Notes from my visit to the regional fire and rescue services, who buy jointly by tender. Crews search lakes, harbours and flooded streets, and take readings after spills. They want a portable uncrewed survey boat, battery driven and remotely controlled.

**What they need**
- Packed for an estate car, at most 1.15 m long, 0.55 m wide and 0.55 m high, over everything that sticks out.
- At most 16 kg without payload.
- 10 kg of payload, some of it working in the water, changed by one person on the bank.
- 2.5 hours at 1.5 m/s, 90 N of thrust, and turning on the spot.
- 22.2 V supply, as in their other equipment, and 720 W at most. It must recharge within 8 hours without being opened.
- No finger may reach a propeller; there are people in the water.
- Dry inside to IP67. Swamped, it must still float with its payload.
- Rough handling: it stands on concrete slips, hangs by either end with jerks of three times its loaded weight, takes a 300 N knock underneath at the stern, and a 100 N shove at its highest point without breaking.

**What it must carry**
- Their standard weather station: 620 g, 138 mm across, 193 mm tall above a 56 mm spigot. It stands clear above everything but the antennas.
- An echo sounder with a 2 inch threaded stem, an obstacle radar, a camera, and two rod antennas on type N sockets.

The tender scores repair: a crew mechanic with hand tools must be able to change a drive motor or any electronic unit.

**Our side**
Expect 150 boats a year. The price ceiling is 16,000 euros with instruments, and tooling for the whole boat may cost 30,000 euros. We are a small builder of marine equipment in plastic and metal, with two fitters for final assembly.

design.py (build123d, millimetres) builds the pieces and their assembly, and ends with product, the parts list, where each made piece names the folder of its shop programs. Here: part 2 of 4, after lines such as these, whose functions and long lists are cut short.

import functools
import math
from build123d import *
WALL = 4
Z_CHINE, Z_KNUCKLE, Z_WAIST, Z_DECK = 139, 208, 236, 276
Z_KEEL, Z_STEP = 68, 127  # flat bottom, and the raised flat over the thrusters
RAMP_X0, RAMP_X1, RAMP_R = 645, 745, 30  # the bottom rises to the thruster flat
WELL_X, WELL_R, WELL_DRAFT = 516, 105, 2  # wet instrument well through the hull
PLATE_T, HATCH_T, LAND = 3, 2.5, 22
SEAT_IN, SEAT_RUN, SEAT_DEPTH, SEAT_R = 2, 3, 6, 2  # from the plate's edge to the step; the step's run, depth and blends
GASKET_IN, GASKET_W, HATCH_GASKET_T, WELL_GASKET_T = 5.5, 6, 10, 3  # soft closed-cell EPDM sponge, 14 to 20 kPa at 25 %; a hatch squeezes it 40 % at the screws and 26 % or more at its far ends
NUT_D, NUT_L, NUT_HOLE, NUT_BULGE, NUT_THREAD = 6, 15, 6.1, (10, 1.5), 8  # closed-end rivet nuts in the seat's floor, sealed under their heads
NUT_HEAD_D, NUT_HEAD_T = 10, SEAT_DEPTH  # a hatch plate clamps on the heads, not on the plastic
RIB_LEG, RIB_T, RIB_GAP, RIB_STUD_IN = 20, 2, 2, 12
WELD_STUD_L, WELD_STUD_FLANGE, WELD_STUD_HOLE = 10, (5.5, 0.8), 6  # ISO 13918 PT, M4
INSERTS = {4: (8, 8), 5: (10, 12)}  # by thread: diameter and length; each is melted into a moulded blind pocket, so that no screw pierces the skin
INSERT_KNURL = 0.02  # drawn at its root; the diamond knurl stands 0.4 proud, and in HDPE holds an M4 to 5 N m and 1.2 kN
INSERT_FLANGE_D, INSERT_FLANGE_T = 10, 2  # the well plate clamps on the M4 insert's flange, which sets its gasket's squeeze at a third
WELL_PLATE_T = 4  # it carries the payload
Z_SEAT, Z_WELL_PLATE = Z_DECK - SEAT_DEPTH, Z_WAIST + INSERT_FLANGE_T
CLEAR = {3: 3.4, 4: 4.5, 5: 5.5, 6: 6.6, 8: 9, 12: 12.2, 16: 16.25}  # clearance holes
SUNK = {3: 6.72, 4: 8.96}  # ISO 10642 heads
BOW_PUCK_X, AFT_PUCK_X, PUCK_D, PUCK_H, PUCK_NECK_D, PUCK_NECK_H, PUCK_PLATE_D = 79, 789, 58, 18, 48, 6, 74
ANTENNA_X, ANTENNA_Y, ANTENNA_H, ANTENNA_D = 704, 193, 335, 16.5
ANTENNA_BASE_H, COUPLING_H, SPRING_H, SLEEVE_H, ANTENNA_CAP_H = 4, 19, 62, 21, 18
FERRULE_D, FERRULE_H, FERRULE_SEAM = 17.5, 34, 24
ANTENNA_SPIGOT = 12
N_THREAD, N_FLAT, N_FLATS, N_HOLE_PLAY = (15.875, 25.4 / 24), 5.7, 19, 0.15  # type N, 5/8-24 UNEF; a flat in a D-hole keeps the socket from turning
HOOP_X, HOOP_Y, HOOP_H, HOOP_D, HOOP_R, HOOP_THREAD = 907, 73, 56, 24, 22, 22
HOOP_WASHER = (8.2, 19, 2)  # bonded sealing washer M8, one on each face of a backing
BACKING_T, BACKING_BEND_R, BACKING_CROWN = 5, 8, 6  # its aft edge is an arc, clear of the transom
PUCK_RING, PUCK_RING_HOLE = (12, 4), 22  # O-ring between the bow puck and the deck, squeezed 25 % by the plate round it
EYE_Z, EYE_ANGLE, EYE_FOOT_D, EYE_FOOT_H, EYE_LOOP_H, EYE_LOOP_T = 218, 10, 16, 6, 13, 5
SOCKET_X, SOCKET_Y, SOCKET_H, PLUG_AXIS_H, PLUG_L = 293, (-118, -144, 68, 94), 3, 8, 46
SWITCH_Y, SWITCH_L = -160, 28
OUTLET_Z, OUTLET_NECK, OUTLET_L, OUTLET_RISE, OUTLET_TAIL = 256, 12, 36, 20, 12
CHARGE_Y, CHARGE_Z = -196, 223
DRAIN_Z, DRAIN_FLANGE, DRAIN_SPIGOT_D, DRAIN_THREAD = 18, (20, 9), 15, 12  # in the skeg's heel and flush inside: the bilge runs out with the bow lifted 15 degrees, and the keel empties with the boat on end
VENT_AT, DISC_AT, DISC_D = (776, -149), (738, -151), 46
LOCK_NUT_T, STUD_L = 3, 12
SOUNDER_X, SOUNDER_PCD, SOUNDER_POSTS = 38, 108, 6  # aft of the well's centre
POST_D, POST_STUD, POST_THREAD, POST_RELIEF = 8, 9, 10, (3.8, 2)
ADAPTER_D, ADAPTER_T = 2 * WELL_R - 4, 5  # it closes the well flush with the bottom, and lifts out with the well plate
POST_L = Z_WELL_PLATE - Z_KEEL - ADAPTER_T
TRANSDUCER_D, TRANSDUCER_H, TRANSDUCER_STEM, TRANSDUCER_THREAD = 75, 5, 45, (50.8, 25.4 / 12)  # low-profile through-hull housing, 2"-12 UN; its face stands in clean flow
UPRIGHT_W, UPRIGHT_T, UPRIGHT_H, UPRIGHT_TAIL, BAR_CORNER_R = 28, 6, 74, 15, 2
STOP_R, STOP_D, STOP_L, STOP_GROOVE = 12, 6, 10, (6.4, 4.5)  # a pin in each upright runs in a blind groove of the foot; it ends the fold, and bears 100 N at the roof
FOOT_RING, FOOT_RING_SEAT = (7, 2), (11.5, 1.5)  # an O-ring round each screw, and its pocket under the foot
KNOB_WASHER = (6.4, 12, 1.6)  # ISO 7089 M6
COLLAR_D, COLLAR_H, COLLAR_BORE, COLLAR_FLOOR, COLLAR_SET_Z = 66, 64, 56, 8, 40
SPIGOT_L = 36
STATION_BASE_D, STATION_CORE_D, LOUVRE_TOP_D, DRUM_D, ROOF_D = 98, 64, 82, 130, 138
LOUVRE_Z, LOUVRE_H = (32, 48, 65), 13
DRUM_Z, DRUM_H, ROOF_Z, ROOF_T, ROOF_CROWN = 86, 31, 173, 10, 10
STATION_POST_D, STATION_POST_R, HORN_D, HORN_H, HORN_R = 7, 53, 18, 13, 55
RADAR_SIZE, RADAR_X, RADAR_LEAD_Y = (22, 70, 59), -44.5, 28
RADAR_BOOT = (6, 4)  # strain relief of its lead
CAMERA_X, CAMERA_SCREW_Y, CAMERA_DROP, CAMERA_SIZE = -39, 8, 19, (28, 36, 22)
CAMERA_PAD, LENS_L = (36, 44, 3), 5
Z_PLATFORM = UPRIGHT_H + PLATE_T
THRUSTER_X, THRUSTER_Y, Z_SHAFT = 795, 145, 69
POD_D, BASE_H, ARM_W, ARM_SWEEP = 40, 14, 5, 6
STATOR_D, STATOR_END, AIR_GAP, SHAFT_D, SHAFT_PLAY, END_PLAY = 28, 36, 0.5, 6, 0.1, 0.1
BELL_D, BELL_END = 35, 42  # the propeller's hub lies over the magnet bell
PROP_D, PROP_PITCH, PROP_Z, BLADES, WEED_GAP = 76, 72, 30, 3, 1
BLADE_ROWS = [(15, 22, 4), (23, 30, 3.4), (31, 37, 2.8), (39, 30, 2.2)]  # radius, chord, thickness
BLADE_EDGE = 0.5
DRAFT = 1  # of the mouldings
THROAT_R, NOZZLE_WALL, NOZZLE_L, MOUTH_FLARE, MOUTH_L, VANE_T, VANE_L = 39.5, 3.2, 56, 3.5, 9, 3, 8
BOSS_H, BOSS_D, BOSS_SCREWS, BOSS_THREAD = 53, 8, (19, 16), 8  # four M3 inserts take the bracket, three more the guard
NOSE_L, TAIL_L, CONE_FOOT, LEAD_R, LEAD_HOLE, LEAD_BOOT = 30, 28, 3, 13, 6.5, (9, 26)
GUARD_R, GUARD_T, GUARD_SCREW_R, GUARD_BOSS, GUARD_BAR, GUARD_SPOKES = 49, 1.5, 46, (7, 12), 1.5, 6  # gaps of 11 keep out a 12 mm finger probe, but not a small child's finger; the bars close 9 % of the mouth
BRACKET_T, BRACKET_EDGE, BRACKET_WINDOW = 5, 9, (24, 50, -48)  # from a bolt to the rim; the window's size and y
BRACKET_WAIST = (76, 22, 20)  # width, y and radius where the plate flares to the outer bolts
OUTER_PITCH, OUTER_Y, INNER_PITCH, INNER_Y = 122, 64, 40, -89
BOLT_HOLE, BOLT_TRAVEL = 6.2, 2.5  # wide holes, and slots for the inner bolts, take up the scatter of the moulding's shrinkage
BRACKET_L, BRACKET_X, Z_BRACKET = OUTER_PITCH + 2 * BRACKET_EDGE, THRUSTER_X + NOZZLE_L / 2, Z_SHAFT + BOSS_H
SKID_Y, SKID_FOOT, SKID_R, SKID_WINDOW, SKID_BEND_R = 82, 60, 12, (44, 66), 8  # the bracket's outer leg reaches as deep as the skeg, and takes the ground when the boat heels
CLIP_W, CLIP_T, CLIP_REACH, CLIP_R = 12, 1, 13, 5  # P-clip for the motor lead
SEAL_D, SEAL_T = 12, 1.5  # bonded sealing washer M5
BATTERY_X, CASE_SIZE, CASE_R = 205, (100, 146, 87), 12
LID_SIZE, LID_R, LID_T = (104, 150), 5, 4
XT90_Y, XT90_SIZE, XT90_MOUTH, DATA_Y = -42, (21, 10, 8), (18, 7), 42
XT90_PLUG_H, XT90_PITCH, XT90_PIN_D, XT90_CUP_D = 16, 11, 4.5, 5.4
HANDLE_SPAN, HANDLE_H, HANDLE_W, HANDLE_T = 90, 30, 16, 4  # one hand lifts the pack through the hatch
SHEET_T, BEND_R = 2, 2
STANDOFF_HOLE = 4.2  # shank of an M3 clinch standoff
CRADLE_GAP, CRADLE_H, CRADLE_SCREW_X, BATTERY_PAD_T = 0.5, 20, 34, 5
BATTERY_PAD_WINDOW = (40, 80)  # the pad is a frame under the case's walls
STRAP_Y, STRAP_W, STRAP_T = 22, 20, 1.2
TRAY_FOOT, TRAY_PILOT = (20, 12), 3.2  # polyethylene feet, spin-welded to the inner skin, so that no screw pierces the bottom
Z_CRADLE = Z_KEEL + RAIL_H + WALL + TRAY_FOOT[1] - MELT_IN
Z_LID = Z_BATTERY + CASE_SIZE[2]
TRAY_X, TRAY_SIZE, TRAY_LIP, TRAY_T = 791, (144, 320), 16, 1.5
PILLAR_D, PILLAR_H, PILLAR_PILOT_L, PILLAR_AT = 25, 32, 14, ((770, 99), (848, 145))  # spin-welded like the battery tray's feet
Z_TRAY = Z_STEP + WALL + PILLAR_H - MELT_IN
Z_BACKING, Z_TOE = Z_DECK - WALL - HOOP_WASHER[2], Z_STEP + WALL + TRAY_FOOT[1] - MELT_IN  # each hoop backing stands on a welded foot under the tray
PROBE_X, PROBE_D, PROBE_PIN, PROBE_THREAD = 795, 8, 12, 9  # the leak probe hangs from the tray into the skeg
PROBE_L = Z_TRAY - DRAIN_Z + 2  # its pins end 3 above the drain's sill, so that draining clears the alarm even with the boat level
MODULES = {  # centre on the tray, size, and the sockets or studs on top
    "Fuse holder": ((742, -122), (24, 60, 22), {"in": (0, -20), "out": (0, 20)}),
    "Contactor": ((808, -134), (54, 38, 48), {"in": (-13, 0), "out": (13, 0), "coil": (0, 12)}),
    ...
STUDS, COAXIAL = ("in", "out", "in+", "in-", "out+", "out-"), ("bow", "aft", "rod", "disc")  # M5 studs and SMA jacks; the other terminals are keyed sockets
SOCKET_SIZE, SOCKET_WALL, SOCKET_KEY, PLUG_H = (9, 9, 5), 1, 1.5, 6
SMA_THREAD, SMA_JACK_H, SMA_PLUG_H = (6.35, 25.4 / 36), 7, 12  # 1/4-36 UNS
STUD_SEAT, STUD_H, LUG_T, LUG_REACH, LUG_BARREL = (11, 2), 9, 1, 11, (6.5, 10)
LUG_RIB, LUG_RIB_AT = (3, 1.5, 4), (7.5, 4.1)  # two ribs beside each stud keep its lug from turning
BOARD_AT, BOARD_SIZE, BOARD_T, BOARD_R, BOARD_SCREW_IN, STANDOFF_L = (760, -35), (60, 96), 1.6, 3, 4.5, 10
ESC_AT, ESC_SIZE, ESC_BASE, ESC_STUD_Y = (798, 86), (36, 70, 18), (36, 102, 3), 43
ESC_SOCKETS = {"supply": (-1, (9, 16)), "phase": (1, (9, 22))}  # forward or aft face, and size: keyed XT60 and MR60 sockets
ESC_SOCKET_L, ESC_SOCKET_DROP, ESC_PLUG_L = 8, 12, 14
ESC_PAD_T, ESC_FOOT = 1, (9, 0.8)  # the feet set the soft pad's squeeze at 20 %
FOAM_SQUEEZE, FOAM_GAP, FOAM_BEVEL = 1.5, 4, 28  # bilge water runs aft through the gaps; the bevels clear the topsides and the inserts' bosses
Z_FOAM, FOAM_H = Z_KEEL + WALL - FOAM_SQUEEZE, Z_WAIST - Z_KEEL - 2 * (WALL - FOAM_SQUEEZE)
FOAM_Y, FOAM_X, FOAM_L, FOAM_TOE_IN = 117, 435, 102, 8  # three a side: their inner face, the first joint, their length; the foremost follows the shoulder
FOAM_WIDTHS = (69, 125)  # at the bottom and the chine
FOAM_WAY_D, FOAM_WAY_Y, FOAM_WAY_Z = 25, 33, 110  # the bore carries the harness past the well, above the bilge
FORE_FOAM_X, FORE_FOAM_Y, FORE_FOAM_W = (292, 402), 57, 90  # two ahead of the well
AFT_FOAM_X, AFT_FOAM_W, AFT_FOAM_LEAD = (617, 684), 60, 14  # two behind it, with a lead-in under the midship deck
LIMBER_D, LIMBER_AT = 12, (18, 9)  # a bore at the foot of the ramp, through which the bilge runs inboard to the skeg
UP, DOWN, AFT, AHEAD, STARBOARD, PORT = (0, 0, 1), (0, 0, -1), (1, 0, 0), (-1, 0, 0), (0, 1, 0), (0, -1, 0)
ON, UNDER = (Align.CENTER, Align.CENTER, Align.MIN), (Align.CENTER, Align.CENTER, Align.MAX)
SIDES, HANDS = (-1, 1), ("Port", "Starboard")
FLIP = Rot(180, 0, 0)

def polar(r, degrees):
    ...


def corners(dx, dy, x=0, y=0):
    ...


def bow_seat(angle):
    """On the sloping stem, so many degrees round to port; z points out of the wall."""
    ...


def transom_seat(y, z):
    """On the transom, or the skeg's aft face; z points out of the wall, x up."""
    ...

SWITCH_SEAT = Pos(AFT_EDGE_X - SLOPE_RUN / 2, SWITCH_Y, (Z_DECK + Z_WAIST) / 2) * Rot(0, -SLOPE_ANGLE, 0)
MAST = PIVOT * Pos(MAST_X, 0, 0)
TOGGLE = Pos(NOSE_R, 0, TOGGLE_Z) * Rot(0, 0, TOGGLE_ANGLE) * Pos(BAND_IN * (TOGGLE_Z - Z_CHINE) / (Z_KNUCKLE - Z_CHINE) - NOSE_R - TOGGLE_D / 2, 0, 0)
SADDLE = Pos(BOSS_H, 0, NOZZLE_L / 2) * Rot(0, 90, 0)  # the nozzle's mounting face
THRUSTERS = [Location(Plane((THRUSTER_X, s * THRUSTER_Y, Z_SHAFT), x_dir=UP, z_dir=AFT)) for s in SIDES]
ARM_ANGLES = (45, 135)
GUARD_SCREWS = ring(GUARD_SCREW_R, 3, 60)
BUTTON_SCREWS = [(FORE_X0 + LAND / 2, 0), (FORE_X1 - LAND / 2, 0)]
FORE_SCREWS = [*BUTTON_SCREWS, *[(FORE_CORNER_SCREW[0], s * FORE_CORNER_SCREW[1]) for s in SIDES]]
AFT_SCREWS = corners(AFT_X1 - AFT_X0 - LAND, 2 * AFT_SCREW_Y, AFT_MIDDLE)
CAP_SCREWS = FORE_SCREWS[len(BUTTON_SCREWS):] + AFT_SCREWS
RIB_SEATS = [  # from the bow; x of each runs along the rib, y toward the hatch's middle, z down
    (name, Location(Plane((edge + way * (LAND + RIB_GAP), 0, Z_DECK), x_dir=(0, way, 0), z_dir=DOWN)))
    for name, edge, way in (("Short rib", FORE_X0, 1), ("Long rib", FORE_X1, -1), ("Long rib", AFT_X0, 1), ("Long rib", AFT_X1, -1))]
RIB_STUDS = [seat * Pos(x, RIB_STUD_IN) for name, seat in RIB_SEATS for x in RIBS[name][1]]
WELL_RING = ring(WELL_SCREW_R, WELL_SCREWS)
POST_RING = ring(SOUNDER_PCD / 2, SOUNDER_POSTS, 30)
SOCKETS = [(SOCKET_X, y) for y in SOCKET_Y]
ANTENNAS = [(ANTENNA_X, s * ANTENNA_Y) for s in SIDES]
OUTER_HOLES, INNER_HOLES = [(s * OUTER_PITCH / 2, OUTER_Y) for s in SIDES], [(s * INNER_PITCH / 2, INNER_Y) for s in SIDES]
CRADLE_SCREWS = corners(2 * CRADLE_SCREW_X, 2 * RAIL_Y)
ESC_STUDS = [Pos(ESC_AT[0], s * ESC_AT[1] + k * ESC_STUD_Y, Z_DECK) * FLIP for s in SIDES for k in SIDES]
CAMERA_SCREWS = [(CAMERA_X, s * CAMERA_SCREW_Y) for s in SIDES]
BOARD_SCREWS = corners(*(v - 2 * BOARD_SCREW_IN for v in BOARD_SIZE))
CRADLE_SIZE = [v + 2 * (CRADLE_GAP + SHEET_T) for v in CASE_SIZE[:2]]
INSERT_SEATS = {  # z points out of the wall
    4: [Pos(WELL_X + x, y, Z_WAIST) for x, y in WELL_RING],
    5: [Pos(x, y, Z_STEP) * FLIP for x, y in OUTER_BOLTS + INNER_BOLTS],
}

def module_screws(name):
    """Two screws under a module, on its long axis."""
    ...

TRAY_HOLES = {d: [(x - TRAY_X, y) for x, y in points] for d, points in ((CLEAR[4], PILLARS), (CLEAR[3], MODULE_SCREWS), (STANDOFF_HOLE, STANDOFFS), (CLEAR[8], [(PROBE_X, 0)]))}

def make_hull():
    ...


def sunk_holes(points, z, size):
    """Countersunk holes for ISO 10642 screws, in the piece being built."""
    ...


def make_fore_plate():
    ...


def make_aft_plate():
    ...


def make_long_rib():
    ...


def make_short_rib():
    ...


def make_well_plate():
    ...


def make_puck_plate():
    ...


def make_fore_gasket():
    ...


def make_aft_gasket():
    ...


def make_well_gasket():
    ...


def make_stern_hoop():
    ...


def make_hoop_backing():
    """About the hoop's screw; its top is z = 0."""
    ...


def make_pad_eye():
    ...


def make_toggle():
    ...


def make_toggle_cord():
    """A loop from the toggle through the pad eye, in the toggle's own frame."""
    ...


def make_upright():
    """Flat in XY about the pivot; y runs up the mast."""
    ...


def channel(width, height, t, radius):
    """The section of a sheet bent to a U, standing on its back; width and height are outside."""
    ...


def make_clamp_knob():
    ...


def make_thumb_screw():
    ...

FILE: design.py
def make_weather_station():
    base, core, top, spigot = STATION_BASE_D / 2, STATION_CORE_D / 2, LOUVRE_TOP_D / 2, COLLAR_BORE / 2 - 0.1
    louvres = [p for z in LOUVRE_Z for p in ((core, z + 2), (base - 3, z + 2), (base - 2, z), (base - 1, z), (base - 1, z + 2), (top + 2, z + LOUVRE_H), (core, z + LOUVRE_H))]
    deck = DRUM_Z + DRUM_H
    with BuildPart() as station:
        with BuildSketch(Plane.XZ):
            Polygon((0, -SPIGOT_L), (spigot - 1, -SPIGOT_L), (spigot, 1 - SPIGOT_L), (spigot, 0), (base - 1, 0), (base, 1), (base, LOUVRE_H), (top, LOUVRE_Z[0] - 4),
                    (core, LOUVRE_Z[0] - 4), *louvres[:-2], (base - 1, DRUM_Z), (DRUM_D / 2 - 2, DRUM_Z), (DRUM_D / 2, DRUM_Z + 2), (DRUM_D / 2, deck - 1),
                    (DRUM_D / 2 - 1, deck), (0, deck), align=None)
            with BuildLine():
                rim = Polyline((0, ROOF_Z + ROOF_T + ROOF_CROWN), (0, ROOF_Z), (ROOF_D / 2 - 1, ROOF_Z), (ROOF_D / 2, ROOF_Z + 1), (ROOF_D / 2, ROOF_Z + ROOF_T - 1.5), (ROOF_D / 2 - 1.5, ROOF_Z + ROOF_T))
                TangentArc(rim @ 0, rim @ 1, tangent=(1, 0))
            make_face()
        revolve(axis=Axis.Z)
        with Locations((0, 0, deck)), PolarLocations(STATION_POST_R, 4):
            Cylinder(STATION_POST_D / 2, ROOF_Z - deck, align=ON)
        with BuildPart(mode=Mode.PRIVATE) as horn:  # an ultrasonic transducer, aimed at the roof
            Cylinder(HORN_D / 2, HORN_H, align=ON)
            aim = Plane((0, 0, HORN_H - 3), z_dir=(-1, 0, 1))
            split(bisect_by=aim, keep=Keep.BOTTOM)
            split(bisect_by=Plane((3, 0, HORN_H), z_dir=(1, 0, 1)), keep=Keep.BOTTOM)
            with BuildSketch(aim.shift_origin((-3, 0, HORN_H - 6))):  # the ring round its diaphragm
                Circle(HORN_D / 3)
                Circle(HORN_D / 4, mode=Mode.SUBTRACT)
            extrude(amount=0.8)
        with Locations((0, 0, deck)), PolarLocations(HORN_R, 4, 45):
            add(horn.part)
        Cylinder(6, SPIGOT_L + 10, align=UNDER)
    return station.part


def make_radar():
    deep, wide, high = RADAR_SIZE
    with BuildPart() as radar:
        with BuildSketch(Plane.YZ.offset(deep / 2)), Locations((0, high / 2)):
            RectangleRounded(wide, high, 4)
        extrude(amount=5 - deep)
        with BuildSketch(Plane.YZ), Locations((0, high / 2)):  # radome
            RectangleRounded(wide - 6, high - 6, 5)
        extrude(amount=-deep / 2)
        fillet(radar.edges().group_by(Axis.X)[0], 2)
        with BuildSketch(Plane.YZ), Locations((0, high / 2)):  # seam of the cover
            Rectangle(2 * wide, 2 * high)
            RectangleRounded(wide - 2, high - 2, 3, mode=Mode.SUBTRACT)
        extrude(amount=1.5, mode=Mode.SUBTRACT)
        with Locations(*[(deep / 4 + 1, s * wide / 2, high / 2) for s in SIDES]):  # a flute down each side of the housing
            Box(4, 3, high - 16, mode=Mode.SUBTRACT)
        with Locations((0, RADAR_LEAD_Y)):
            Cylinder(RADAR_BOOT[0] / 2, RADAR_BOOT[1], align=UNDER)
        with Locations(*[Pos(x - RADAR_X, y) * FLIP for x, y in CAMERA_SCREWS]):
            Hole(3 / 2, 8)
    return radar.part


def make_camera():
    with BuildPart() as camera:
        Box(*CAMERA_SIZE)
        fillet(camera.edges().filter_by(Axis.X), 5)
        with BuildSketch(Plane.YZ):
            Circle(CAMERA_SIZE[2] / 2 - 1)
        extrude(amount=-CAMERA_SIZE[0] / 2 - LENS_L)
        with Locations(Pos(-CAMERA_SIZE[0] / 2 - LENS_L, 0, 0) * Rot(0, -90, 0)):
            Hole(CAMERA_SIZE[2] / 2 - 3, 1.5)
        with Locations(*[Pos(0, s * CAMERA_SIZE[1] / 2, 0) * Rot(-s * 90, 0, 0) for s in SIDES]):
            Hole(3 / 2, 8)
    return camera.part


# ================================================================ Thrusters
def make_rotor():
    """The motor's magnet bell and shaft."""
    with BuildPart() as rotor:
        with Locations((0, 0, BELL_END)):
            Cylinder(BELL_D / 2, BELL_END - BASE_H - WEED_GAP, align=UNDER)
        Cylinder(STATOR_D / 2 + AIR_GAP, STATOR_END + END_PLAY, align=ON, mode=Mode.SUBTRACT)
        Cylinder((SHAFT_D - SHAFT_PLAY) / 2, BELL_END, align=ON)
    return rotor.part


def propeller(hand):
    end = NOZZLE_L - VANE_L - WEED_GAP
    with BuildPart() as blade:
        for r, chord, thickness in BLADE_ROWS:
            pitch_angle, face = hand * math.degrees(math.atan2(PROP_PITCH, 2 * math.pi * r)), thickness / 2
            with BuildSketch(Plane((r, 0, PROP_Z), x_dir=(0, *polar(1, pitch_angle)), z_dir=(1, 0, 0))):  # a flat face aft and a cambered back
                with BuildLine():
                    edges = Polyline((-chord / 2, face - BLADE_EDGE), (-chord / 2, face), (chord / 2, face), (chord / 2, face - BLADE_EDGE))
                    ThreePointArc(edges @ 1, (0, -face), edges @ 0)
                make_face()
        loft()
        Cylinder(PROP_D / 2, end, align=ON, mode=Mode.INTERSECT)
    with BuildPart() as prop:
        with Locations((0, 0, BASE_H + WEED_GAP)):
            Cylinder(POD_D / 2, end - BASE_H - WEED_GAP, rotation=(0, 0, 180), align=ON)
        with PolarLocations(0, BLADES):
            add(blade.part)
        Cylinder(BELL_D / 2, BELL_END, align=ON, mode=Mode.SUBTRACT)  # the thruster's maker screws it to the bell
    return prop.part


def make_port_propeller():
    return propeller(-1)


def make_starboard_propeller():
    return propeller(1)


def duct_section():
    """Radius and height round the duct's wall: down the bell mouth to the throat, and back along the outside."""
    lean = math.tan(math.radians(DRAFT))
    bore, throat = THROAT_R + (NOZZLE_L - VANE_L - MOUTH_L) * lean, NOZZLE_L - VANE_L
    tail = THROAT_R + NOZZLE_WALL - VANE_L * lean
    return [(bore + MOUTH_FLARE, 0), (bore, MOUTH_L), (THROAT_R, throat), (THROAT_R + 0.8, NOZZLE_L),
            (tail, NOZZLE_L), (bore + NOZZLE_WALL, MOUTH_L), (bore + NOZZLE_WALL + MOUTH_FLARE, 0)]


def ogive(length):
    """A fairing that runs on from the pod's diameter to a blunt point."""
    with BuildPart() as cone:
        with BuildSketch(Plane.XZ):
            with BuildLine():
                Polyline((0, length), (0, 0), (POD_D / 2, 0), (POD_D / 2, CONE_FOOT))
                TangentArc((POD_D / 2, CONE_FOOT), (3, length), tangent=(0, 1))
                Line((3, length), (0, length))
            make_face()
        revolve(axis=Axis.Z)
    return cone.part


def make_thruster():
    """A thruster's fixed part: the nozzle, and the motor's pod on four arms."""
    section, nose, tail = duct_section(), ogive(NOSE_L), ogive(TAIL_L)
    throat, wall, finger_ring = NOZZLE_L - VANE_L, THROAT_R + NOZZLE_WALL / 2, (THROAT_R + POD_D / 2) / 2
    with BuildPart() as thruster:
        with BuildSketch(Plane.XZ):
            Polygon((0, 0), *section[:3:-1], (0, NOZZLE_L), align=None)
        revolve(axis=Axis.Z)
        with Locations(*GUARD_SCREWS):
            Cylinder(GUARD_BOSS[0] / 2, GUARD_BOSS[1], align=ON)
        with BuildSketch(Plane(SADDLE)):  # mounting boss
            RectangleRounded(*(v + BOSS_D for v in BOSS_SCREWS), BOSS_D / 2)
        extrude(amount=finger_ring - BOSS_H)
        with BuildSketch(Plane.XZ):
            Polygon((0, 0), *section[:4], (0, NOZZLE_L), align=None)
        revolve(axis=Axis.Z, mode=Mode.SUBTRACT)
        for angle in ARM_ANGLES:  # arms ahead of the propeller, vanes behind it
            with BuildSketch(Plane.XZ.rotated((0, 0, angle))):
                Polygon((-POD_D / 2, 0), (POD_D / 2, 0), (wall + 1, ARM_SWEEP), (wall, BASE_H), (-wall, BASE_H), (-wall - 1, ARM_SWEEP), align=None)
            extrude(amount=ARM_W / 2, both=True)
            with Locations((0, 0, throat)):
                Box(2 * wall, VANE_T, VANE_L, rotation=(0, 0, angle), align=ON)
        with BuildSketch(Plane.XZ):  # a ring between the vanes leaves gaps of 9 mm, too narrow for a 12 mm finger probe, but not for a small child's finger
            Polygon((finger_ring - VANE_T / 2, throat), (finger_ring + VANE_T / 2, throat), (finger_ring + 0.8, NOZZLE_L), (finger_ring - 0.8, NOZZLE_L), align=None)
        revolve(axis=Axis.Z)
        Cylinder(POD_D / 2, BASE_H, align=ON)
        Cylinder(STATOR_D / 2, STATOR_END, align=ON)
        with Locations((0, 0, throat)):
            Cylinder(POD_D / 2, VANE_L, align=ON)
        add([Rot(0, 180, 0) * nose, Pos(0, 0, NOZZLE_L) * tail])
        with Locations((LEAD_R, 0)):  # the lead's boot
            Cylinder(LEAD_BOOT[0] / 2, LEAD_BOOT[1], align=UNDER)
        with Locations((0, 0, STATOR_END)):  # water-lubricated bushes
            Cylinder(SHAFT_D / 2, STATOR_END + WEED_GAP, align=UNDER, mode=Mode.SUBTRACT)
        with Locations(*[SADDLE * Pos(x, y) for x, y in corners(*BOSS_SCREWS)], *[Pos(x, y) * FLIP for x, y in GUARD_SCREWS]):
            Hole(3 / 2, BOSS_THREAD)
    return thruster.part


def make_weed_guard():
    rim = 2 * GUARD_SCREW_R - GUARD_R
    hoop = (rim + POD_D / 2) / 2
    with BuildPart() as guard:
        with BuildSketch():
            Circle(GUARD_R)
            Circle(rim, mode=Mode.SUBTRACT)
            Circle(hoop + GUARD_BAR / 2)
            Circle(hoop - GUARD_BAR / 2, mode=Mode.SUBTRACT)
            with PolarLocations((GUARD_SCREW_R + hoop) / 2, GUARD_SPOKES, 60):
                Rectangle(GUARD_SCREW_R - hoop, GUARD_BAR)
        extrude(amount=GUARD_T)
        with Locations(*GUARD_SCREWS):
            Hole(CLEAR[3] / 2)
    return guard.part


def bracket_plate():
    """The part under the hull, as far as the bend; it tapers inboard as the skid's moment dies away."""
    inner = INNER_Y - BRACKET_EDGE - BOLT_TRAVEL / 2
    half = [(INNER_PITCH / 2 + BRACKET_EDGE, inner), (BRACKET_WAIST[0] / 2, BRACKET_WAIST[1]), (BRACKET_L / 2, OUTER_Y - BRACKET_EDGE), (BRACKET_L / 2, SKID_Y - SKID_BEND_R)]
    with BuildSketch() as plate:
        Polygon(*half, *[(-x, y) for x, y in half[::-1]], align=None)
        ends, waist, ears, _ = plate.vertices().group_by(Axis.Y)
        fillet([*ends, *ears], BRACKET_EDGE)
        fillet(waist, BRACKET_WAIST[2])
        with Locations((0, BRACKET_WINDOW[2])):
            RectangleRounded(*BRACKET_WINDOW[:2], BRACKET_EDGE, mode=Mode.SUBTRACT)
        with Locations(*INNER_HOLES):
            SlotCenterToCenter(BOLT_TRAVEL, BOLT_HOLE, rotation=90, mode=Mode.SUBTRACT)
    return plate.sketch


def skid_leg():
    """From the bend, along y, to the foot."""
    depth = Z_BRACKET - SKID_BEND_R
    with BuildSketch() as leg:
        Polygon((-BRACKET_L / 2, 0), (BRACKET_L / 2, 0), (SKID_FOOT / 2, depth), (-SKID_FOOT / 2, depth), align=None)
        fillet(leg.vertices().group_by(Axis.Y)[-1], SKID_R)
        with Locations((0, Z_BRACKET - Z_SHAFT + SKID_R)):
            RectangleRounded(*SKID_WINDOW, SKID_R, mode=Mode.SUBTRACT)
    return leg.sketch


def make_thruster_bracket():
    """The starboard one; turned end for end it serves to port."""
    plate, leg = bracket_plate(), skid_leg()
    with BuildPart() as bracket:
        extrude(plate, BRACKET_T, UP)
        with BuildSketch(Plane.YZ), Locations((SKID_Y - SKID_BEND_R, -SKID_BEND_R)):  # the bend
            Circle(SKID_BEND_R + BRACKET_T)
            Circle(SKID_BEND_R, mode=Mode.SUBTRACT)
            Rectangle(SKID_Y, SKID_Y, align=Align.MIN, mode=Mode.INTERSECT)
        extrude(amount=BRACKET_L / 2, both=True)
        extrude(Plane((0, SKID_Y, -SKID_BEND_R), x_dir=AFT, z_dir=STARBOARD) * leg, BRACKET_T, STARBOARD)
        with Locations(*OUTER_HOLES):
            Hole(BOLT_HOLE / 2)
        sunk_holes(corners(*BOSS_SCREWS), BRACKET_T, 3)
    return bracket.part


# ================================================================ Battery
def make_battery_pack():
    top, mouth = CASE_SIZE[2] + LID_T, socket_mouth()
    with BuildPart() as pack:
        with BuildSketch():
            RectangleRounded(*CASE_SIZE[:2], CASE_R)
        extrude(amount=CASE_SIZE[2])
        fillet(pack.edges().group_by(Axis.Z)[0], BEND_R)
        with BuildSketch(Plane.XY.offset(CASE_SIZE[2])):
            RectangleRounded(*LID_SIZE, LID_R)
        extrude(amount=LID_T)
        with BuildSketch(Plane.XZ), Locations((0, top)):  # handle
            RectangleRounded(HANDLE_SPAN + 2 * HANDLE_T, 2 * (HANDLE_H + HANDLE_T), CASE_R + HANDLE_T)
            RectangleRounded(HANDLE_SPAN, 2 * HANDLE_H, CASE_R, mode=Mode.SUBTRACT)
        extrude(amount=HANDLE_W / 2, both=True)
        with BuildSketch(Plane.XY.offset(top)), Locations((0, XT90_Y)):  # XT90 socket
            RectangleRounded(*XT90_SIZE[:2], 2)
            Rectangle(*XT90_MOUTH, mode=Mode.SUBTRACT)
            with GridLocations(XT90_PITCH, 0, 2, 1):
                Circle(XT90_PIN_D / 2)
        extrude(amount=XT90_SIZE[2])
        with Locations((0, DATA_Y, top)):  # data socket
            Box(*SOCKET_SIZE, align=ON)
        extrude(Pos(0, DATA_Y, top) * mouth, SOCKET_SIZE[2], UP, mode=Mode.SUBTRACT)
    return pack.part


def make_battery_plug():
    with BuildPart() as plug:
        with BuildSketch():
            RectangleRounded(*XT90_SIZE[:2], 2)
        extrude(amount=XT90_PLUG_H)
        Box(*(v + 0.05 for v in XT90_MOUTH), XT90_SIZE[2] - 1, align=UNDER)
        with GridLocations(XT90_PITCH, 0, 2, 1):  # each wire meets its pin through a sprung cup
            Hole(XT90_CUP_D / 2)
    return plug.part


def make_battery_tray():
    flat = [v - 2 * (SHEET_T + BEND_R) for v in CRADLE_SIZE]
    across, along = [channel(v, CRADLE_H, SHEET_T, BEND_R) for v in CRADLE_SIZE]
    with BuildPart() as tray:
        extrude(Plane.XZ * across, flat[1] / 2 - SHEET_T, both=True)
        extrude(Plane.YZ * along, flat[0] / 2 - SHEET_T, both=True)
        with Locations(*CRADLE_SCREWS):
            Hole(CLEAR[4] / 2)
    return tray.part


def make_tray_foot():
    with BuildPart() as foot:
        Cylinder(TRAY_FOOT[0] / 2, TRAY_FOOT[1], align=ON)
        Hole(TRAY_PILOT / 2)
    return foot.part


def make_battery_pad():
    with BuildPart() as pad:
        with BuildSketch():
            RectangleRounded(CASE_SIZE[0] - 6, CASE_SIZE[1] - 6, LID_R)
            RectangleRounded(*BATTERY_PAD_WINDOW, LID_R, mode=Mode.SUBTRACT)
        extrude(amount=BATTERY_PAD_T)
        with Locations(*CRADLE_SCREWS):
            Hole(5)
    return pad.part


def make_battery_strap():
    """Round tray and battery, from the tray's underside."""
    top, bend = Z_LID + LID_T - Z_CRADLE, SHEET_T + BEND_R
    half = [(CRADLE_SIZE[0] / 2, 0), (CRADLE_SIZE[0] / 2, CRADLE_H), (LID_SIZE[0] / 2, top)]
    inside = [*half, *[(-x, z) for x, z in half[::-1]]]
    with BuildPart() as strap:
        with BuildSketch(Plane.XZ):
            with BuildSketch(mode=Mode.PRIVATE) as load:
                Polygon(*inside, align=None)
                fillet(load.vertices().group_by(Axis.Y)[0], bend)
            add(load.sketch)
            offset(amount=STRAP_T)
            add(load.sketch, mode=Mode.SUBTRACT)
        extrude(amount=STRAP_W / 2, both=True)
        with Locations((0, 0, top + STRAP_T)):  # cam buckle
            Box(30, STRAP_W + 4, 7, align=ON)
    return strap.part


def make_leak_probe():
    """Its shoulder is z = 0; two pins at the foot of the stem reach down into the skeg."""
    with BuildPart() as probe:
        Cylinder(PROBE_D / 2, PROBE_THREAD, align=ON)  # M8
        hexagon(13, -4, 0)
        Cylinder(PROBE_D / 2, PROBE_L - PROBE_PIN, align=UNDER)
        with Locations(*[(s * PROBE_D / 4, 0) for s in SIDES]):
            Cylinder(0.75, PROBE_L, align=UNDER)
    return probe.part


# ================================================================ Electronics, payload and buoyancy
def make_electronics_tray():
    section = channel(TRAY_SIZE[0], TRAY_LIP, TRAY_T, BEND_R)
    with BuildPart() as tray:
        extrude(Plane.XZ * section, TRAY_SIZE[1] / 2, both=True)
        for d, points in TRAY_HOLES.items():
            with Locations(*points):
                Hole(d / 2)
    return tray.part


def make_tray_pillar():
    with BuildPart() as pillar:
        Cylinder(PILLAR_D / 2, PILLAR_H, align=ON)
        with Locations((0, 0, PILLAR_H)):
            Hole(TRAY_PILOT / 2, PILLAR_PILOT_L)
        with Locations(Pos(0, 0, PILLAR_H - PILLAR_PILOT_L) * FLIP):  # the drill's point
            Cone(TRAY_PILOT / 2, 0, 0.3 * TRAY_PILOT, align=ON, mode=Mode.SUBTRACT)
    return pillar.part


def socket_mouth(grow=0):
    """A signal socket's opening, with its key."""
    wide = SOCKET_SIZE[0] - 2 * SOCKET_WALL + grow
    with BuildSketch() as mouth:
        Rectangle(wide, wide)
        with Locations((wide / 2, wide / 2)):
            Rectangle(2 * SOCKET_KEY, 2 * SOCKET_KEY, mode=Mode.SUBTRACT)
    return mouth.sketch


def make_signal_plug():
    """z = 0 is the socket's rim."""
    nose = socket_mouth(0.05)
    with BuildPart() as plug:
        Box(*SOCKET_SIZE[:2], PLUG_H, align=ON)
        chamfer(plug.edges().group_by(Axis.Z)[-1], 1)
        extrude(nose, SOCKET_SIZE[2] - SOCKET_WALL, DOWN)
    return plug.part


def make_coax_plug():
    """z = 0 is the jack's end."""
    with BuildPart() as plug:
        hexagon(8, 2 - SMA_JACK_H, 2)
        Cylinder(2.5, SMA_PLUG_H - 5, align=ON)
        Cylinder(SMA_THREAD[0] / 2, SMA_JACK_H, align=UNDER, mode=Mode.SUBTRACT)
    return plug.part


def make_cable_lug():
    with BuildPart() as lug:
        with BuildSketch():
            Circle(STUD_SEAT[0] / 2)
            with Locations((LUG_REACH / 2, 0)):
                SlotCenterToCenter(LUG_REACH, LUG_BARREL[0])
        extrude(amount=LUG_T)
        Hole(5.3 / 2)
        with Locations((LUG_REACH, 0)):
            Cylinder(LUG_BARREL[0] / 2, LUG_BARREL[1], align=ON)
    return lug.part


def make_module(name):
    (_, size, terminals), mouth = MODULES[name], socket_mouth()
    with BuildPart() as module:
        Box(*size, align=ON)
        fillet(module.edges().filter_by(Axis.Z), size[1] / 2 - 1 if name == "Contactor" else 3)
        chamfer(module.edges().group_by(Axis.Z)[-1], 1)
        for key, (x, y) in terminals.items():
            with Locations((x, y, size[2])):
                if key in STUDS:
                    Cylinder(STUD_SEAT[0] / 2, STUD_SEAT[1], align=ON)
                    Cylinder(5 / 2, STUD_SEAT[1] + STUD_H, align=ON)
                    with Locations(*[(LUG_RIB_AT[0], s * LUG_RIB_AT[1]) for s in SIDES]):
                        Box(*LUG_RIB, align=ON)
                elif key in COAXIAL:
                    Cylinder(SMA_THREAD[0] / 2, SMA_JACK_H, align=ON)
                else:
                    Box(*SOCKET_SIZE, align=ON)
                    extrude(Pos(x, y, size[2]) * mouth, SOCKET_SIZE[2], UP, mode=Mode.SUBTRACT)
        with Locations(*[Pos(x, y) * FLIP for x, y in module_screws(name)]):
            Hole(3 / 2, 8)
    return module.part


def make_power_board():
    with BuildPart() as board:
        with BuildSketch():
            RectangleRounded(*BOARD_SIZE, BOARD_R)
        extrude(amount=BOARD_T)
        with Locations(*BOARD_SCREWS):
            Hole(3.2 / 2)
    return board.part


def controller_socket(key):
    """The foot of a socket on a speed controller; z points out of it, x down."""
    way = ESC_SOCKETS[key][0]
    return Location(Plane((way * ESC_SIZE[0] / 2, 0, -ESC_SOCKET_DROP), x_dir=DOWN, z_dir=(way, 0, 0)))


def power_outline(key, inset):
    """A power connector's section; its bevelled end keys it."""
    high, wide = ESC_SOCKETS[key][1]
    with BuildSketch() as outline:
        Rectangle(high - 2 * inset, wide - 2 * inset)
        chamfer(outline.vertices().group_by(Axis.Y)[-1], SOCKET_KEY)
    return outline.sketch


def make_speed_controller():
    sockets = [[controller_socket(key) * power_outline(key, inset) for inset in (0, SOCKET_WALL)] for key in ESC_SOCKETS]
    with BuildPart() as esc:
        Box(*ESC_SIZE, align=UNDER)
        fillet(esc.edges().filter_by(Axis.Z), 3)
        with BuildSketch():  # its cooling base, with an ear at each end
            RectangleRounded(*ESC_BASE[:2], 3)
        extrude(amount=-ESC_BASE[2])
        for shroud, mouth in sockets:
            extrude(shroud, ESC_SOCKET_L)
            extrude(mouth, ESC_SOCKET_L, mode=Mode.SUBTRACT)
        with Locations(*[(0, s * ESC_STUD_Y) for s in SIDES]):
            Cylinder(ESC_FOOT[0] / 2, ESC_FOOT[1], align=ON)
            Hole(WELD_STUD_HOLE / 2)
    return esc.part


def make_power_plug(key):
    """z = 0 is the socket's rim."""
    grip, nose = power_outline(key, 0), power_outline(key, SOCKET_WALL - 0.025)
    with BuildPart() as plug:
        extrude(grip, ESC_PLUG_L, UP)
        extrude(nose, ESC_SOCKET_L - SOCKET_WALL, DOWN)
    return plug.part

def make_thermal_pad():
    with BuildPart() as pad:
        with BuildSketch():
            RectangleRounded(*ESC_BASE[:2], 3)
        extrude(amount=ESC_PAD_T)
        with Locations(*[(0, s * ESC_STUD_Y) for s in SIDES]):
            Hole(ESC_FOOT[0] / 2 + 0.5)
    return pad.part


def make_sounder_post():
    with BuildPart() as post:
        Cylinder(POST_D / 2, POST_L, align=ON)
        Cylinder(POST_RELIEF[0] / 2, POST_L + POST_STUD, align=ON)
        with Locations((0, 0, POST_L + POST_STUD)):
            Cylinder(5 / 2, POST_STUD - POST_RELIEF[1], align=UNDER)  # M5
        chamfer(post.edges().group_by(Axis.Z)[-1], 0.5)
        with Locations(FLIP):
            Hole(4 / 2, POST_THREAD)  # M4
            Hole(3.3 / 2, POST_THREAD + 3)
    return post.part


def make_sounder_adapter():
    with BuildPart() as adapter:
        Cylinder(ADAPTER_D / 2, ADAPTER_T, align=ON)
        with Locations((SOUNDER_X, 0)):
            Hole(TRANSDUCER_THREAD[0] / 2 + 0.3)
            with Locations(*[Pos(x, y) * FLIP for x, y in POST_RING]):
                CounterSinkHole(CLEAR[4] / 2, SUNK[4] / 2, counter_sink_angle=90)
    return adapter.part


def make_transducer():
    """z = 0 is the back of its bevelled flange."""
    rim, stem = TRANSDUCER_D / 2, TRANSDUCER_THREAD[0] / 2
    return turned((0, -TRANSDUCER_H), (stem, -TRANSDUCER_H), (rim, -1), (rim, 0), (stem, 0), (stem, TRANSDUCER_STEM - 1), (stem - 1, TRANSDUCER_STEM), (0, TRANSDUCER_STEM))


def side_foam_section():
    """Outboard from its inner face, and up from its foot."""
    (bottom, chine), shoulder = FOAM_WIDTHS, FOAM_H - FOAM_BEVEL
    return [(0, 0), (bottom, 0), (chine, Z_CHINE + 1 - Z_FOAM), (chine, shoulder), (chine - FOAM_BEVEL, FOAM_H), (FOAM_BEVEL, FOAM_H), (0, shoulder)]


def fore_foam_section():
    """Away from the well, and up from its foot."""
    thick = FORE_FOAM_X[1] - FORE_FOAM_X[0]
    return [(0, 0), (thick, 0), (thick, FOAM_H), (0, FOAM_H)]


def aft_foam_section():
    """Away from the well, and up from its foot."""
    thick, rise = AFT_FOAM_X[1] - AFT_FOAM_X[0], (Z_STEP - Z_KEEL) / (RAMP_X1 - RAMP_X0)
    toe = RAMP_X0 - AFT_FOAM_X[0] - FOAM_GAP - 1  # it stands on the flat bottom, and clear of the ramp that would push it out
    return [(0, 0), (toe, 0), (thick, (thick - toe) * rise), (thick, FOAM_H), (AFT_FOAM_LEAD, FOAM_H), (0, FOAM_H - AFT_FOAM_LEAD)]


def foam_block(section, length, bores=()):
    with BuildPart() as block:
        with BuildSketch(Plane.YZ):
            Polygon(*section, align=None)
            for d, centre in bores:
                with Locations(centre):
                    Circle(d / 2, mode=Mode.SUBTRACT)
        extrude(amount=length / 2, both=True)
    return block.part


def make_buoyancy_block():
    return foam_block(side_foam_section(), FOAM_L, [(FOAM_WAY_D, (FOAM_WAY_Y, FOAM_WAY_Z))])


def make_fore_buoyancy_block():
    return foam_block(fore_foam_section(), FORE_FOAM_W)


def make_aft_buoyancy_block():
    return foam_block(aft_foam_section(), AFT_FOAM_W, [(LIMBER_D, LIMBER_AT)])


# ================================================================ Bought fittings: z = 0 is the panel's face
def turned(*profile):
    """A round part from its radii and heights."""
    with BuildPart() as part:
        with BuildSketch(Plane.XZ):
            Polygon(*profile, align=None)
        revolve(axis=Axis.Z)
    return part.part


def hexagon(flats, z0, z1):
    """A hexagon bar, added to the piece being built."""
    with BuildSketch(Plane.XY.offset(z0)) as section:
        RegularPolygon(flats / 2, 6, major_radius=False)
    extrude(section.sketch, z1 - z0, UP)


def make_puck():
    with BuildPart() as puck:
        with Locations((0, 0, PUCK_NECK_H)):
            Cylinder(PUCK_D / 2, PUCK_H - PUCK_NECK_H, align=ON)
        fillet(puck.edges().group_by(Axis.Z)[-1], 3)
        Cylinder(PUCK_NECK_D / 2, PUCK_NECK_H, align=ON)
        Cylinder(12 / 2, STUD_L, align=UNDER)
    return puck.part


def make_antenna_socket():
    with BuildPart() as socket:
        Cylinder(N_THREAD[0] / 2, 2 * STUD_L)
        with Locations((-N_FLAT, 0)):
            Box(N_FLATS, N_FLATS, STUD_L, align=(Align.MAX, Align.CENTER, Align.MAX), mode=Mode.SUBTRACT)
        hexagon(N_FLATS, 0, ANTENNA_BASE_H)
    return socket.part


def make_antenna_coupling():
    with BuildPart() as coupling:
        Cylinder(9.5, COUPLING_H, align=ON)
        chamfer(coupling.edges().group_by(Axis.Z)[-1], 1.5)
        with Locations(FLIP):
            Hole(N_THREAD[0] / 2, STUD_L - ANTENNA_BASE_H + 1)
        with Locations((0, 0, COUPLING_H)):
            Hole(ANTENNA_SPIGOT / 2, 8)
    return coupling.part


def make_antenna_spring():
    r, pitch = ANTENNA_D / 2, 4
    coils = [p for z in range(0, SPRING_H - pitch, pitch) for p in ((r - 0.6, z), (r + 0.4, z + 1), (r + 0.4, z + pitch - 1))]
    spigot, top = ANTENNA_SPIGOT / 2, SPRING_H + SLEEVE_H
    return turned((0, -7), (spigot, -7), (spigot, 0), *coils, (r, SPRING_H), (r + 1.5, SPRING_H), (r + 1.5, top), (spigot, top), (spigot, SPRING_H), (0, SPRING_H))


def make_antenna_rod():
    high = ANTENNA_H - ANTENNA_BASE_H - COUPLING_H - SPRING_H - SLEEVE_H
    with BuildPart() as rod:
        Cylinder(ANTENNA_D / 2, high, align=ON)
        with Locations((0, 0, high)):
            Cylinder(ANTENNA_D / 2 + 2, ANTENNA_CAP_H, align=UNDER)
        fillet(rod.edges().group_by(Axis.Z)[-1], 2)
        for z0, z1 in ((0, FERRULE_SEAM), (FERRULE_SEAM + 1, FERRULE_H)):  # ferrule, with its crimp
            with Locations((0, 0, z0)):
                Cylinder(FERRULE_D / 2, z1 - z0, align=ON)
        Cylinder(ANTENNA_SPIGOT / 2, SLEEVE_H - 1, align=UNDER)
    return rod.part


def make_deck_socket():
    with BuildPart() as socket:
        Cylinder(8, SOCKET_H, align=ON)
        Cylinder(12 / 2, STUD_L, align=UNDER)
        Cylinder(12 / 2, SOCKET_H + 6, align=ON)  # M12 x 1, IEC 61076-2-101
    return socket.part


def make_deck_plug():
    with BuildPart() as plug:
        Cylinder(7.5, PLUG_AXIS_H + 7, align=ON)
        chamfer(plug.edges().group_by(Axis.Z)[-1], 2)
        with Locations(Pos(0, 0, PLUG_AXIS_H) * Rot(0, 90, 0)):
            Cylinder(5.5, PLUG_L, align=ON)
            with Locations((0, 0, 12), (0, 0, 28)):
                Cylinder(7.5, 12, align=ON)
        with Locations(FLIP):
            Hole(12 / 2, 7)
    return plug.part


def make_stop_switch():
    return turned((0, -SWITCH_L), (7, -SWITCH_L), (7, -STUD_L), (8, -STUD_L), (8, 0), (13, 0), (13, 3), (10, 4), (10, 6), (12, 7), (12, 12), (9, 15), (0, 16))


def make_thruster_outlet():
    with BuildPart() as outlet:
        hexagon(19, 0, 4)
        Cylinder(16 / 2, OUTLET_TAIL, align=UNDER)
        Cylinder(7.5, OUTLET_NECK, align=ON)
        with Locations(Pos(0, 0, OUTLET_NECK) * Rot(0, OUTLET_RISE, 0)):
            with Locations((0, 0, -3)):
                Cylinder(9, OUTLET_L - 9, align=ON)
            Cylinder(6.5, OUTLET_L, align=ON)
    return outlet.part


def make_drain_socket():
    with BuildPart() as socket:
        Cylinder(DRAIN_FLANGE[0] / 2, DRAIN_FLANGE[1], align=ON)
        Cylinder(DRAIN_SPIGOT_D / 2, WALL, align=UNDER)
        Hole(12 / 2)  # M12 x 1.5
    return socket.part


def make_drain_plug():
    with BuildPart() as drain:
        Cylinder(12 / 2, DRAIN_THREAD, align=UNDER)
        Cylinder(DRAIN_FLANGE[0] / 2 - 1, 3, align=ON)
        Box(4, DRAIN_FLANGE[0] - 4, 10, align=ON)  # its wing
    return drain.part


def make_charge_socket():
    return turned((0, -STUD_L), (8, -STUD_L), (8, 0), (13, 0), (13, 3), (9, 3), (9, 10), (12, 11), (12, 22), (10, 26), (6, 28), (0, 28))


def make_vent():
    return turned((0, -STUD_L), (6, -STUD_L), (6, 0), (12, 0), (12, 2.5), (10, 4.5), (6, 6), (0, 6.5))


def make_disc_antenna():
    return turned((0, -STUD_L), (6, -STUD_L), (6, 0), (DISC_D / 2, 0), (DISC_D / 2, 1), (DISC_D / 2 - 2, 2.5), (0, 2.5))


def make_gland():
    body = turned((4, -8), (8, -8), (8, 0), (7.6, 0), (7.6, 5.5), (10.6, 5.5), (10.6, 19), (7.6, 25), (4, 25))
    with BuildPart() as gland:
        add(body)
        hexagon(19, 0, 3.5)
        Hole(4)
    return gland.part


def make_cable_clip():
    """Hangs under z = 0; the cable runs along x."""
    with BuildPart() as clip:
        with BuildSketch(Plane.YZ):
            with Locations(((CLIP_REACH - CLIP_W / 2) / 2, -CLIP_T / 2)):
                Rectangle(CLIP_REACH + CLIP_W / 2, CLIP_T)
            with Locations((CLIP_REACH, -CLIP_R)):
                Circle(CLIP_R)
                Circle(LEAD_HOLE / 2, mode=Mode.SUBTRACT)
        extrude(amount=CLIP_W / 2, both=True)
        Hole(5.3 / 2)
    return clip.part


def make_insert(size, flange=0):
    """The screw clamps on its end, not on the plastic."""
    d, length = INSERTS[size]
    with BuildPart() as insert:
        Cylinder(d / 2 + INSERT_KNURL, length, align=UNDER)
        chamfer(insert.edges().group_by(Axis.Z)[0], 0.5)
        if flange:
            Cylinder(INSERT_FLANGE_D / 2, flange, align=ON)
        Hole(size / 2)
    return insert.part


def make_hatch_nut():
    """As set: its shank has folded to a bulge under the deck."""
    grip, (bulge_d, bulge_h) = WALL, NUT_BULGE
    with BuildPart() as nut:
        Cylinder(NUT_HEAD_D / 2, NUT_HEAD_T, align=ON)
        Cylinder(NUT_D / 2, NUT_L, align=UNDER)
        chamfer(nut.edges().group_by(Axis.Z)[0], 0.5)
        with Locations((0, 0, -grip)):
            Cylinder(bulge_d / 2, bulge_h, align=UNDER)
        with Locations((0, 0, NUT_HEAD_T)):
            CounterBoreHole(4 / 2, CLEAR[4] / 2, NUT_HEAD_T + grip + bulge_h, NUT_HEAD_T + grip + bulge_h + NUT_THREAD)
    return nut.part


def make_nut(d, flats, high, collar=0):
    r = flats / 2
    chamfered = turned((0, 0), (r - 0.2, 0), (1.2 * r, 0.12 * r), (1.2 * r, high), (0, high))
    with BuildPart() as nut:
        hexagon(flats, 0, high)
        add(chamfered, mode=Mode.INTERSECT)
        if collar:
            Cylinder(r - 0.3, high + collar, align=ON)
        Hole(d / 2)
    return nut.part


def make_flange_nut(d, flats, flange):
    with BuildPart() as nut:
        hexagon(flats, 0, d)
        Cylinder(flange / 2, 1, align=ON)
        Hole(d / 2)
    return nut.part


def make_weld_stud():
    flange, high = WELD_STUD_FLANGE
    return turned((0, 0), (flange / 2, 0), (flange / 2, high), (4 / 2, high), (4 / 2, WELD_STUD_L - 0.5), (4 / 2 - 0.5, WELD_STUD_L), (0, WELD_STUD_L))


def make_dome_nut():
    with BuildPart() as nut:
        Cylinder(3.75, 10, align=ON)
        fillet(nut.edges().group_by(Axis.Z)[-1], 3.7)
        hexagon(8, 0, 4)
        with Locations(FLIP):
            Hole(5 / 2, 7.5)
    return nut.part


def make_sleeve(bore, outside, z0, z1):
    """A washer, insert, standoff or pin."""
    return turned((bore / 2, z0), (outside / 2, z0), (outside / 2, z1), (bore / 2, z1))


def make_o_ring(bore, cord):
    with BuildPart() as rubber:
        Torus((bore + cord) / 2, cord / 2)
    return rubber.part


def make_screw(standard, d, length):
    r = d / 2
    head = {
        "ISO10642": [(r, -0.62 * d), (1.12 * d, 0)],
        "ISO7380": [(r, 0), (0.95 * d, 0), (0.95 * d, 0.08 * d), (0.75 * d, 0.35 * d), (0.4 * d, 0.55 * d)],
        "ISO4762": [(r, 0), (0.75 * d + 0.5, 0), (0.75 * d + 0.5, d)],
        "TAPPING": [(r, 0), (0.95 * d, 0), (0.95 * d, 0.45 * d), (0.6 * d, 0.83 * d)],
        "ISO4026": [(r, 0)],
    }[standard]
    top = head[-1][1]
    blank = turned((0, -length), (0.8 * r, -length), (r, 0.1 * d - length), *head, (0, top))
    with BuildPart() as screw:
        add(blank)
        with BuildSketch(Plane.XY.offset(top)):
            RegularPolygon(0.28 * d, 6, major_radius=False)
        extrude(amount=-0.35 * d, mode=Mode.SUBTRACT)
    return screw.part


# ================================================================ Where the copies stand
Z_DECK_PLATES = Z_DECK + HATCH_T
Z_GASKETS = Z_SEAT - (HATCH_GASKET_T - SEAT_DEPTH) / 2  # drawn at their free thickness, into both seat and plate
Z_TRAY_TOP, Z_BOARD = Z_TRAY + TRAY_T, Z_TRAY + STANDOFF_L
Z_ESC = Z_DECK - ESC_FOOT[1]
WELL_PLATE = Pos(WELL_X, 0, Z_WELL_PLATE)
SOUNDER = Pos(WELL_X + SOUNDER_X, 0, 0)
COLLAR = MAST * Pos(0, 0, Z_PLATFORM)
YOKE = MAST * Pos(CAMERA_X, 0, UPRIGHT_H - CAMERA_PAD[2])
CAMERA = YOKE * Pos(0, 0, -CAMERA_DROP)
EYE_FEET = [bow_seat(s * EYE_ANGLE) for s in SIDES]
HOLLOW_SAG = 0.17  # a flat washer or nut bridges the hollow side of a curved wall
SIDE_FOAM = [  # from aft; x of each runs along its bore, y outboard
    Pos(FOAM_X + k * FOAM_L, s * FOAM_Y, Z_FOAM) * Rot(0, 0, s * FOAM_TOE_IN * (k == 0)) * Pos(-FOAM_L / 2, 0) * Rot(0, 0, 180 * (s < 0)) for k in (2, 1, 0) for s in SIDES]
FORE_FOAM = [Pos(FORE_FOAM_X[1], s * FORE_FOAM_Y, Z_FOAM) * Rot(0, 0, 90) for s in SIDES]
AFT_FOAM = [Pos(AFT_FOAM_X[0], s * (FOAM_Y - FOAM_GAP - AFT_FOAM_W / 2), Z_FOAM) * Rot(0, 0, -90) for s in SIDES]
CONTROLLERS = [Pos(ESC_AT[0], s * ESC_AT[1], Z_ESC) for s in SIDES]
POWER_PLUGS = {key: [place * controller_socket(key) * Pos(0, 0, ESC_SOCKET_L) for place in CONTROLLERS] for key in ESC_SOCKETS}
DATA_PLUG = Pos(BATTERY_X, DATA_Y, Z_LID + LID_T + SOCKET_SIZE[2])
BATTERY_PLUG = Pos(BATTERY_X, XT90_Y, Z_LID + LID_T + XT90_SIZE[2])
TERMINALS = {(name, key): Pos(at[0] + x, at[1] + y, Z_TRAY_TOP + size[2]) for name, (at, size, terminals) in MODULES.items() for key, (x, y) in terminals.items()}
STUD_SEATS = [seat * Pos(0, 0, STUD_SEAT[1]) for (_, key), seat in TERMINALS.items() if key in STUDS]
JACK_SEATS = [seat * Pos(0, 0, SMA_JACK_H) for (_, key), seat in TERMINALS.items() if key in COAXIAL]
PLUG_SEATS = [(name, seat * Pos(0, 0, SOCKET_SIZE[2])) for (name, key), seat in TERMINALS.items() if key not in STUDS + COAXIAL]


def sideways(y):
    """At y on the local y axis, with z pointing away from the centre line."""
    return Pos(0, y, 0) * Rot(-math.copysign(90, y), 0, 0)


def on_thrusters(*places):
    return [thruster * place for thruster in THRUSTERS for place in places]


if __name__ == "__main__":
    outlets, charge, drain = [transom_seat(s * THRUSTER_Y, OUTLET_Z) for s in SIDES], transom_seat(CHARGE_Y, CHARGE_Z), transom_seat(0, DRAIN_Z)
    inside = Pos(0, 0, -WALL) * FLIP
    small_nut_seats = [Pos(x, y, Z_DECK) * inside for x, y in [(BOW_PUCK_X, 0), *SOCKETS]]
    antenna_nut_seats = [Pos(x, y, Z_DECK) * inside for x, y in ANTENNAS]
    large_nut_seats = [SWITCH_SEAT * inside, *[seat * Pos(0, 0, -HOLLOW_SAG) * inside for seat in (*outlets, charge)]]
    hoop_seats = [Pos(HOOP_X, s * HOOP_Y, Z_DECK) * inside for s in SIDES]
    backing_seats = [seat * Pos(0, 0, HOOP_WASHER[2] + BACKING_T) for seat in hoop_seats]
    eye_washer_seats = [foot * Pos(0, 0, -HOLLOW_SAG) * inside for foot in EYE_FEET]

    blind_insert, thruster_insert, dome_nut = make_insert(4, INSERT_FLANGE_T), make_insert(5), make_dome_nut()
    small_nut, large_nut, antenna_nut = make_nut(12, 15, LOCK_NUT_T), make_nut(16, 19, LOCK_NUT_T), make_nut(N_THREAD[0], N_FLATS, LOCK_NUT_T)
    nyloc, thin_nut, terminal_nut, stud_nut = make_nut(5, 8, 4.7, 1.5), make_nut(5, 8, 2.7), make_flange_nut(5, 8, 11.8), make_flange_nut(4, 7, 10)
    knob_washer, hoop_washer = [make_sleeve(bore, outside, 0, thick) for bore, outside, thick in (KNOB_WASHER, HOOP_WASHER)]
    seal_washer, foot_ring = make_sleeve(5.2, SEAL_D, 0, SEAL_T), make_o_ring(*FOOT_RING)
    standoff, stop_pin = make_sleeve(3, STANDOFF_HOLE, 0, STANDOFF_L), make_sleeve(0, STOP_D + 0.04, -STOP_L, 0)
    cable_clip, signal_plug, coax_plug, cable_lug = make_cable_clip(), make_signal_plug(), make_coax_plug(), make_cable_lug()
    SCREWS = {
        "Hatch screw": ("ISO7380", 4, 20), "Hatch cap screw": ("ISO4762", 4, 20),
        "Well plate screw": ("ISO7380", 4, 12), "Hoop screw": ("ISO7380", 8, 30), "Pad eye screw": ("ISO7380", 5, 16),
        "Foot screw": ("ISO7380", 5, 20), "Upright screw": ("ISO10642", 3, 10), "Collar screw": ("ISO7380", 4, 12), "Station screw": ("ISO4026", 5, 5),
        "Radar screw": ("ISO7380", 3, 14), "Adapter screw": ("ISO10642", 4, 12), "Guard screw": ("ISO7380", 3, 8),
        "Boss screw": ("ISO10642", 3, 10), "Thruster bolt": ("ISO7380", 5, 16),
        "Tray screw": ("TAPPING", 4.2, 13), "Module screw": ("ISO7380", 3, 8), "Board screw": ("ISO7380", 3, 8),
    }
    screw = {name: make_screw(*size) for name, size in SCREWS.items()}
    puck, antenna_socket, coupling, spring, rod = make_puck(), make_antenna_socket(), make_antenna_coupling(), make_antenna_spring(), make_antenna_rod()
    deck_socket, deck_plug, outlet = make_deck_socket(), make_deck_plug(), make_thruster_outlet()
    upright, knob, thumb_screw, post, foam = make_upright(), make_clamp_knob(), make_thumb_screw(), make_sounder_post(), make_buoyancy_block()
    thruster, rotor, guard, bracket, strap = make_thruster(), make_rotor(), make_weed_guard(), make_thruster_bracket(), make_battery_strap()
    tray_foot, hatch_nut, long_rib, weld_stud = make_tray_foot(), make_hatch_nut(), make_long_rib(), make_weld_stud()
    fore_foam, aft_foam, supply_plug, phase_plug = make_fore_buoyancy_block(), make_aft_buoyancy_block(), make_power_plug("supply"), make_power_plug("phase")
    pillar, esc, thermal_pad, hoop_backing = make_tray_pillar(), make_speed_controller(), make_thermal_pad(), make_hoop_backing()
    module = {name: Pos(*at, Z_TRAY_TOP) * make_module(name) for name, (at, _, _) in MODULES.items()}

    assembly = Compound(children=[
        Location() * make_hull(),  # Hull-1
        *[seat * blind_insert for seat in INSERT_SEATS[4]],  # Blind insert
        *[seat * thruster_insert for seat in INSERT_SEATS[5]],  # Thruster insert
        *[place * foam for place in SIDE_FOAM],  # Buoyancy block
        *[place * fore_foam for place in FORE_FOAM],  # Fore buoyancy block
        *[place * aft_foam for place in AFT_FOAM],  # Aft buoyancy block
        *[Pos(x, y, Z_SEAT) * hatch_nut for x, y in FORE_SCREWS + AFT_SCREWS],  # Hatch nut
        Pos(0, 0, Z_GASKETS) * make_fore_gasket(),  # Fore gasket-1
        Pos(0, 0, Z_GASKETS) * make_aft_gasket(),  # Aft gasket-1
        Pos(WELL_X, 0, (Z_WAIST + Z_WELL_PLATE - WELL_GASKET_T) / 2) * make_well_gasket(),  # Well gasket-1
        Pos(0, 0, Z_DECK) * make_fore_plate(),  # Fore plate-1
        Pos(0, 0, Z_DECK) * make_aft_plate(),  # Aft plate-1
        RIB_SEATS[0][1] * make_short_rib(),  # Short rib-1
        *[seat * long_rib for _, seat in RIB_SEATS[1:]],  # Long rib
        *[seat * weld_stud for seat in RIB_STUDS + ESC_STUDS],  # Weld stud
        *[seat * Pos(0, 0, RIB_T) * stud_nut for seat in RIB_STUDS],  # Stud nut
        *[seat * Pos(0, 0, ESC_FOOT[1] + ESC_BASE[2]) * stud_nut for seat in ESC_STUDS],  # Stud nut
        WELL_PLATE * make_well_plate(),  # Well plate-1
        *[Pos(x, y, Z_DECK_PLATES) * screw["Hatch screw"] for x, y in BUTTON_SCREWS],  # Hatch screw
        *[Pos(x, y, Z_DECK_PLATES) * screw["Hatch cap screw"] for x, y in CAP_SCREWS],  # Hatch cap screw
        *[WELL_PLATE * Pos(x, y, WELL_PLATE_T) * screw["Well plate screw"] for x, y in WELL_RING],  # Well plate screw

        Location(Plane((HOOP_X, 0, Z_DECK), x_dir=STARBOARD, z_dir=AFT)) * make_stern_hoop(),  # Stern hoop-1
        *[Pos(HOOP_X, s * HOOP_Y, Z_BACKING) * hoop_backing for s in SIDES],  # Hoop backing
        *[seat * hoop_washer for seat in hoop_seats + backing_seats],  # Hoop washer
        *[seat * Pos(0, 0, HOOP_WASHER[2]) * screw["Hoop screw"] for seat in backing_seats],  # Hoop screw
        bow_seat(0) * make_pad_eye(),  # Pad eye-1
        *[foot * Pos(0, 0, EYE_FOOT_H - 1) * screw["Pad eye screw"] for foot in EYE_FEET],  # Pad eye screw
        *[seat * seal_washer for seat in eye_washer_seats],  # Sealing washer
        *[seat * Pos(0, 0, SEAL_T) * dome_nut for seat in eye_washer_seats],  # Pad eye nut
        TOGGLE * make_toggle(),  # Bow toggle-1
        TOGGLE * make_toggle_cord(),  # Toggle cord-1

        Pos(BOW_PUCK_X, 0, Z_DECK + PLATE_T / 2) * make_o_ring(*PUCK_RING),  # Puck O-ring-1
        Pos(BOW_PUCK_X, 0, Z_DECK) * make_puck_plate(),  # Puck plate-1
        *[Pos(x, 0, z) * puck for x, z in ((BOW_PUCK_X, Z_DECK + PLATE_T), (AFT_PUCK_X, Z_DECK_PLATES))],  # GNSS antenna
        Pos(*VENT_AT, Z_DECK_PLATES) * make_vent(),  # Vent-1
        Pos(*DISC_AT, Z_DECK_PLATES) * make_disc_antenna(),  # Disc antenna-1
        *[Pos(x, y, Z_DECK) * antenna_socket for x, y in ANTENNAS],  # Antenna socket
        *[Pos(x, y, Z_DECK + ANTENNA_BASE_H) * coupling for x, y in ANTENNAS],  # Antenna coupling
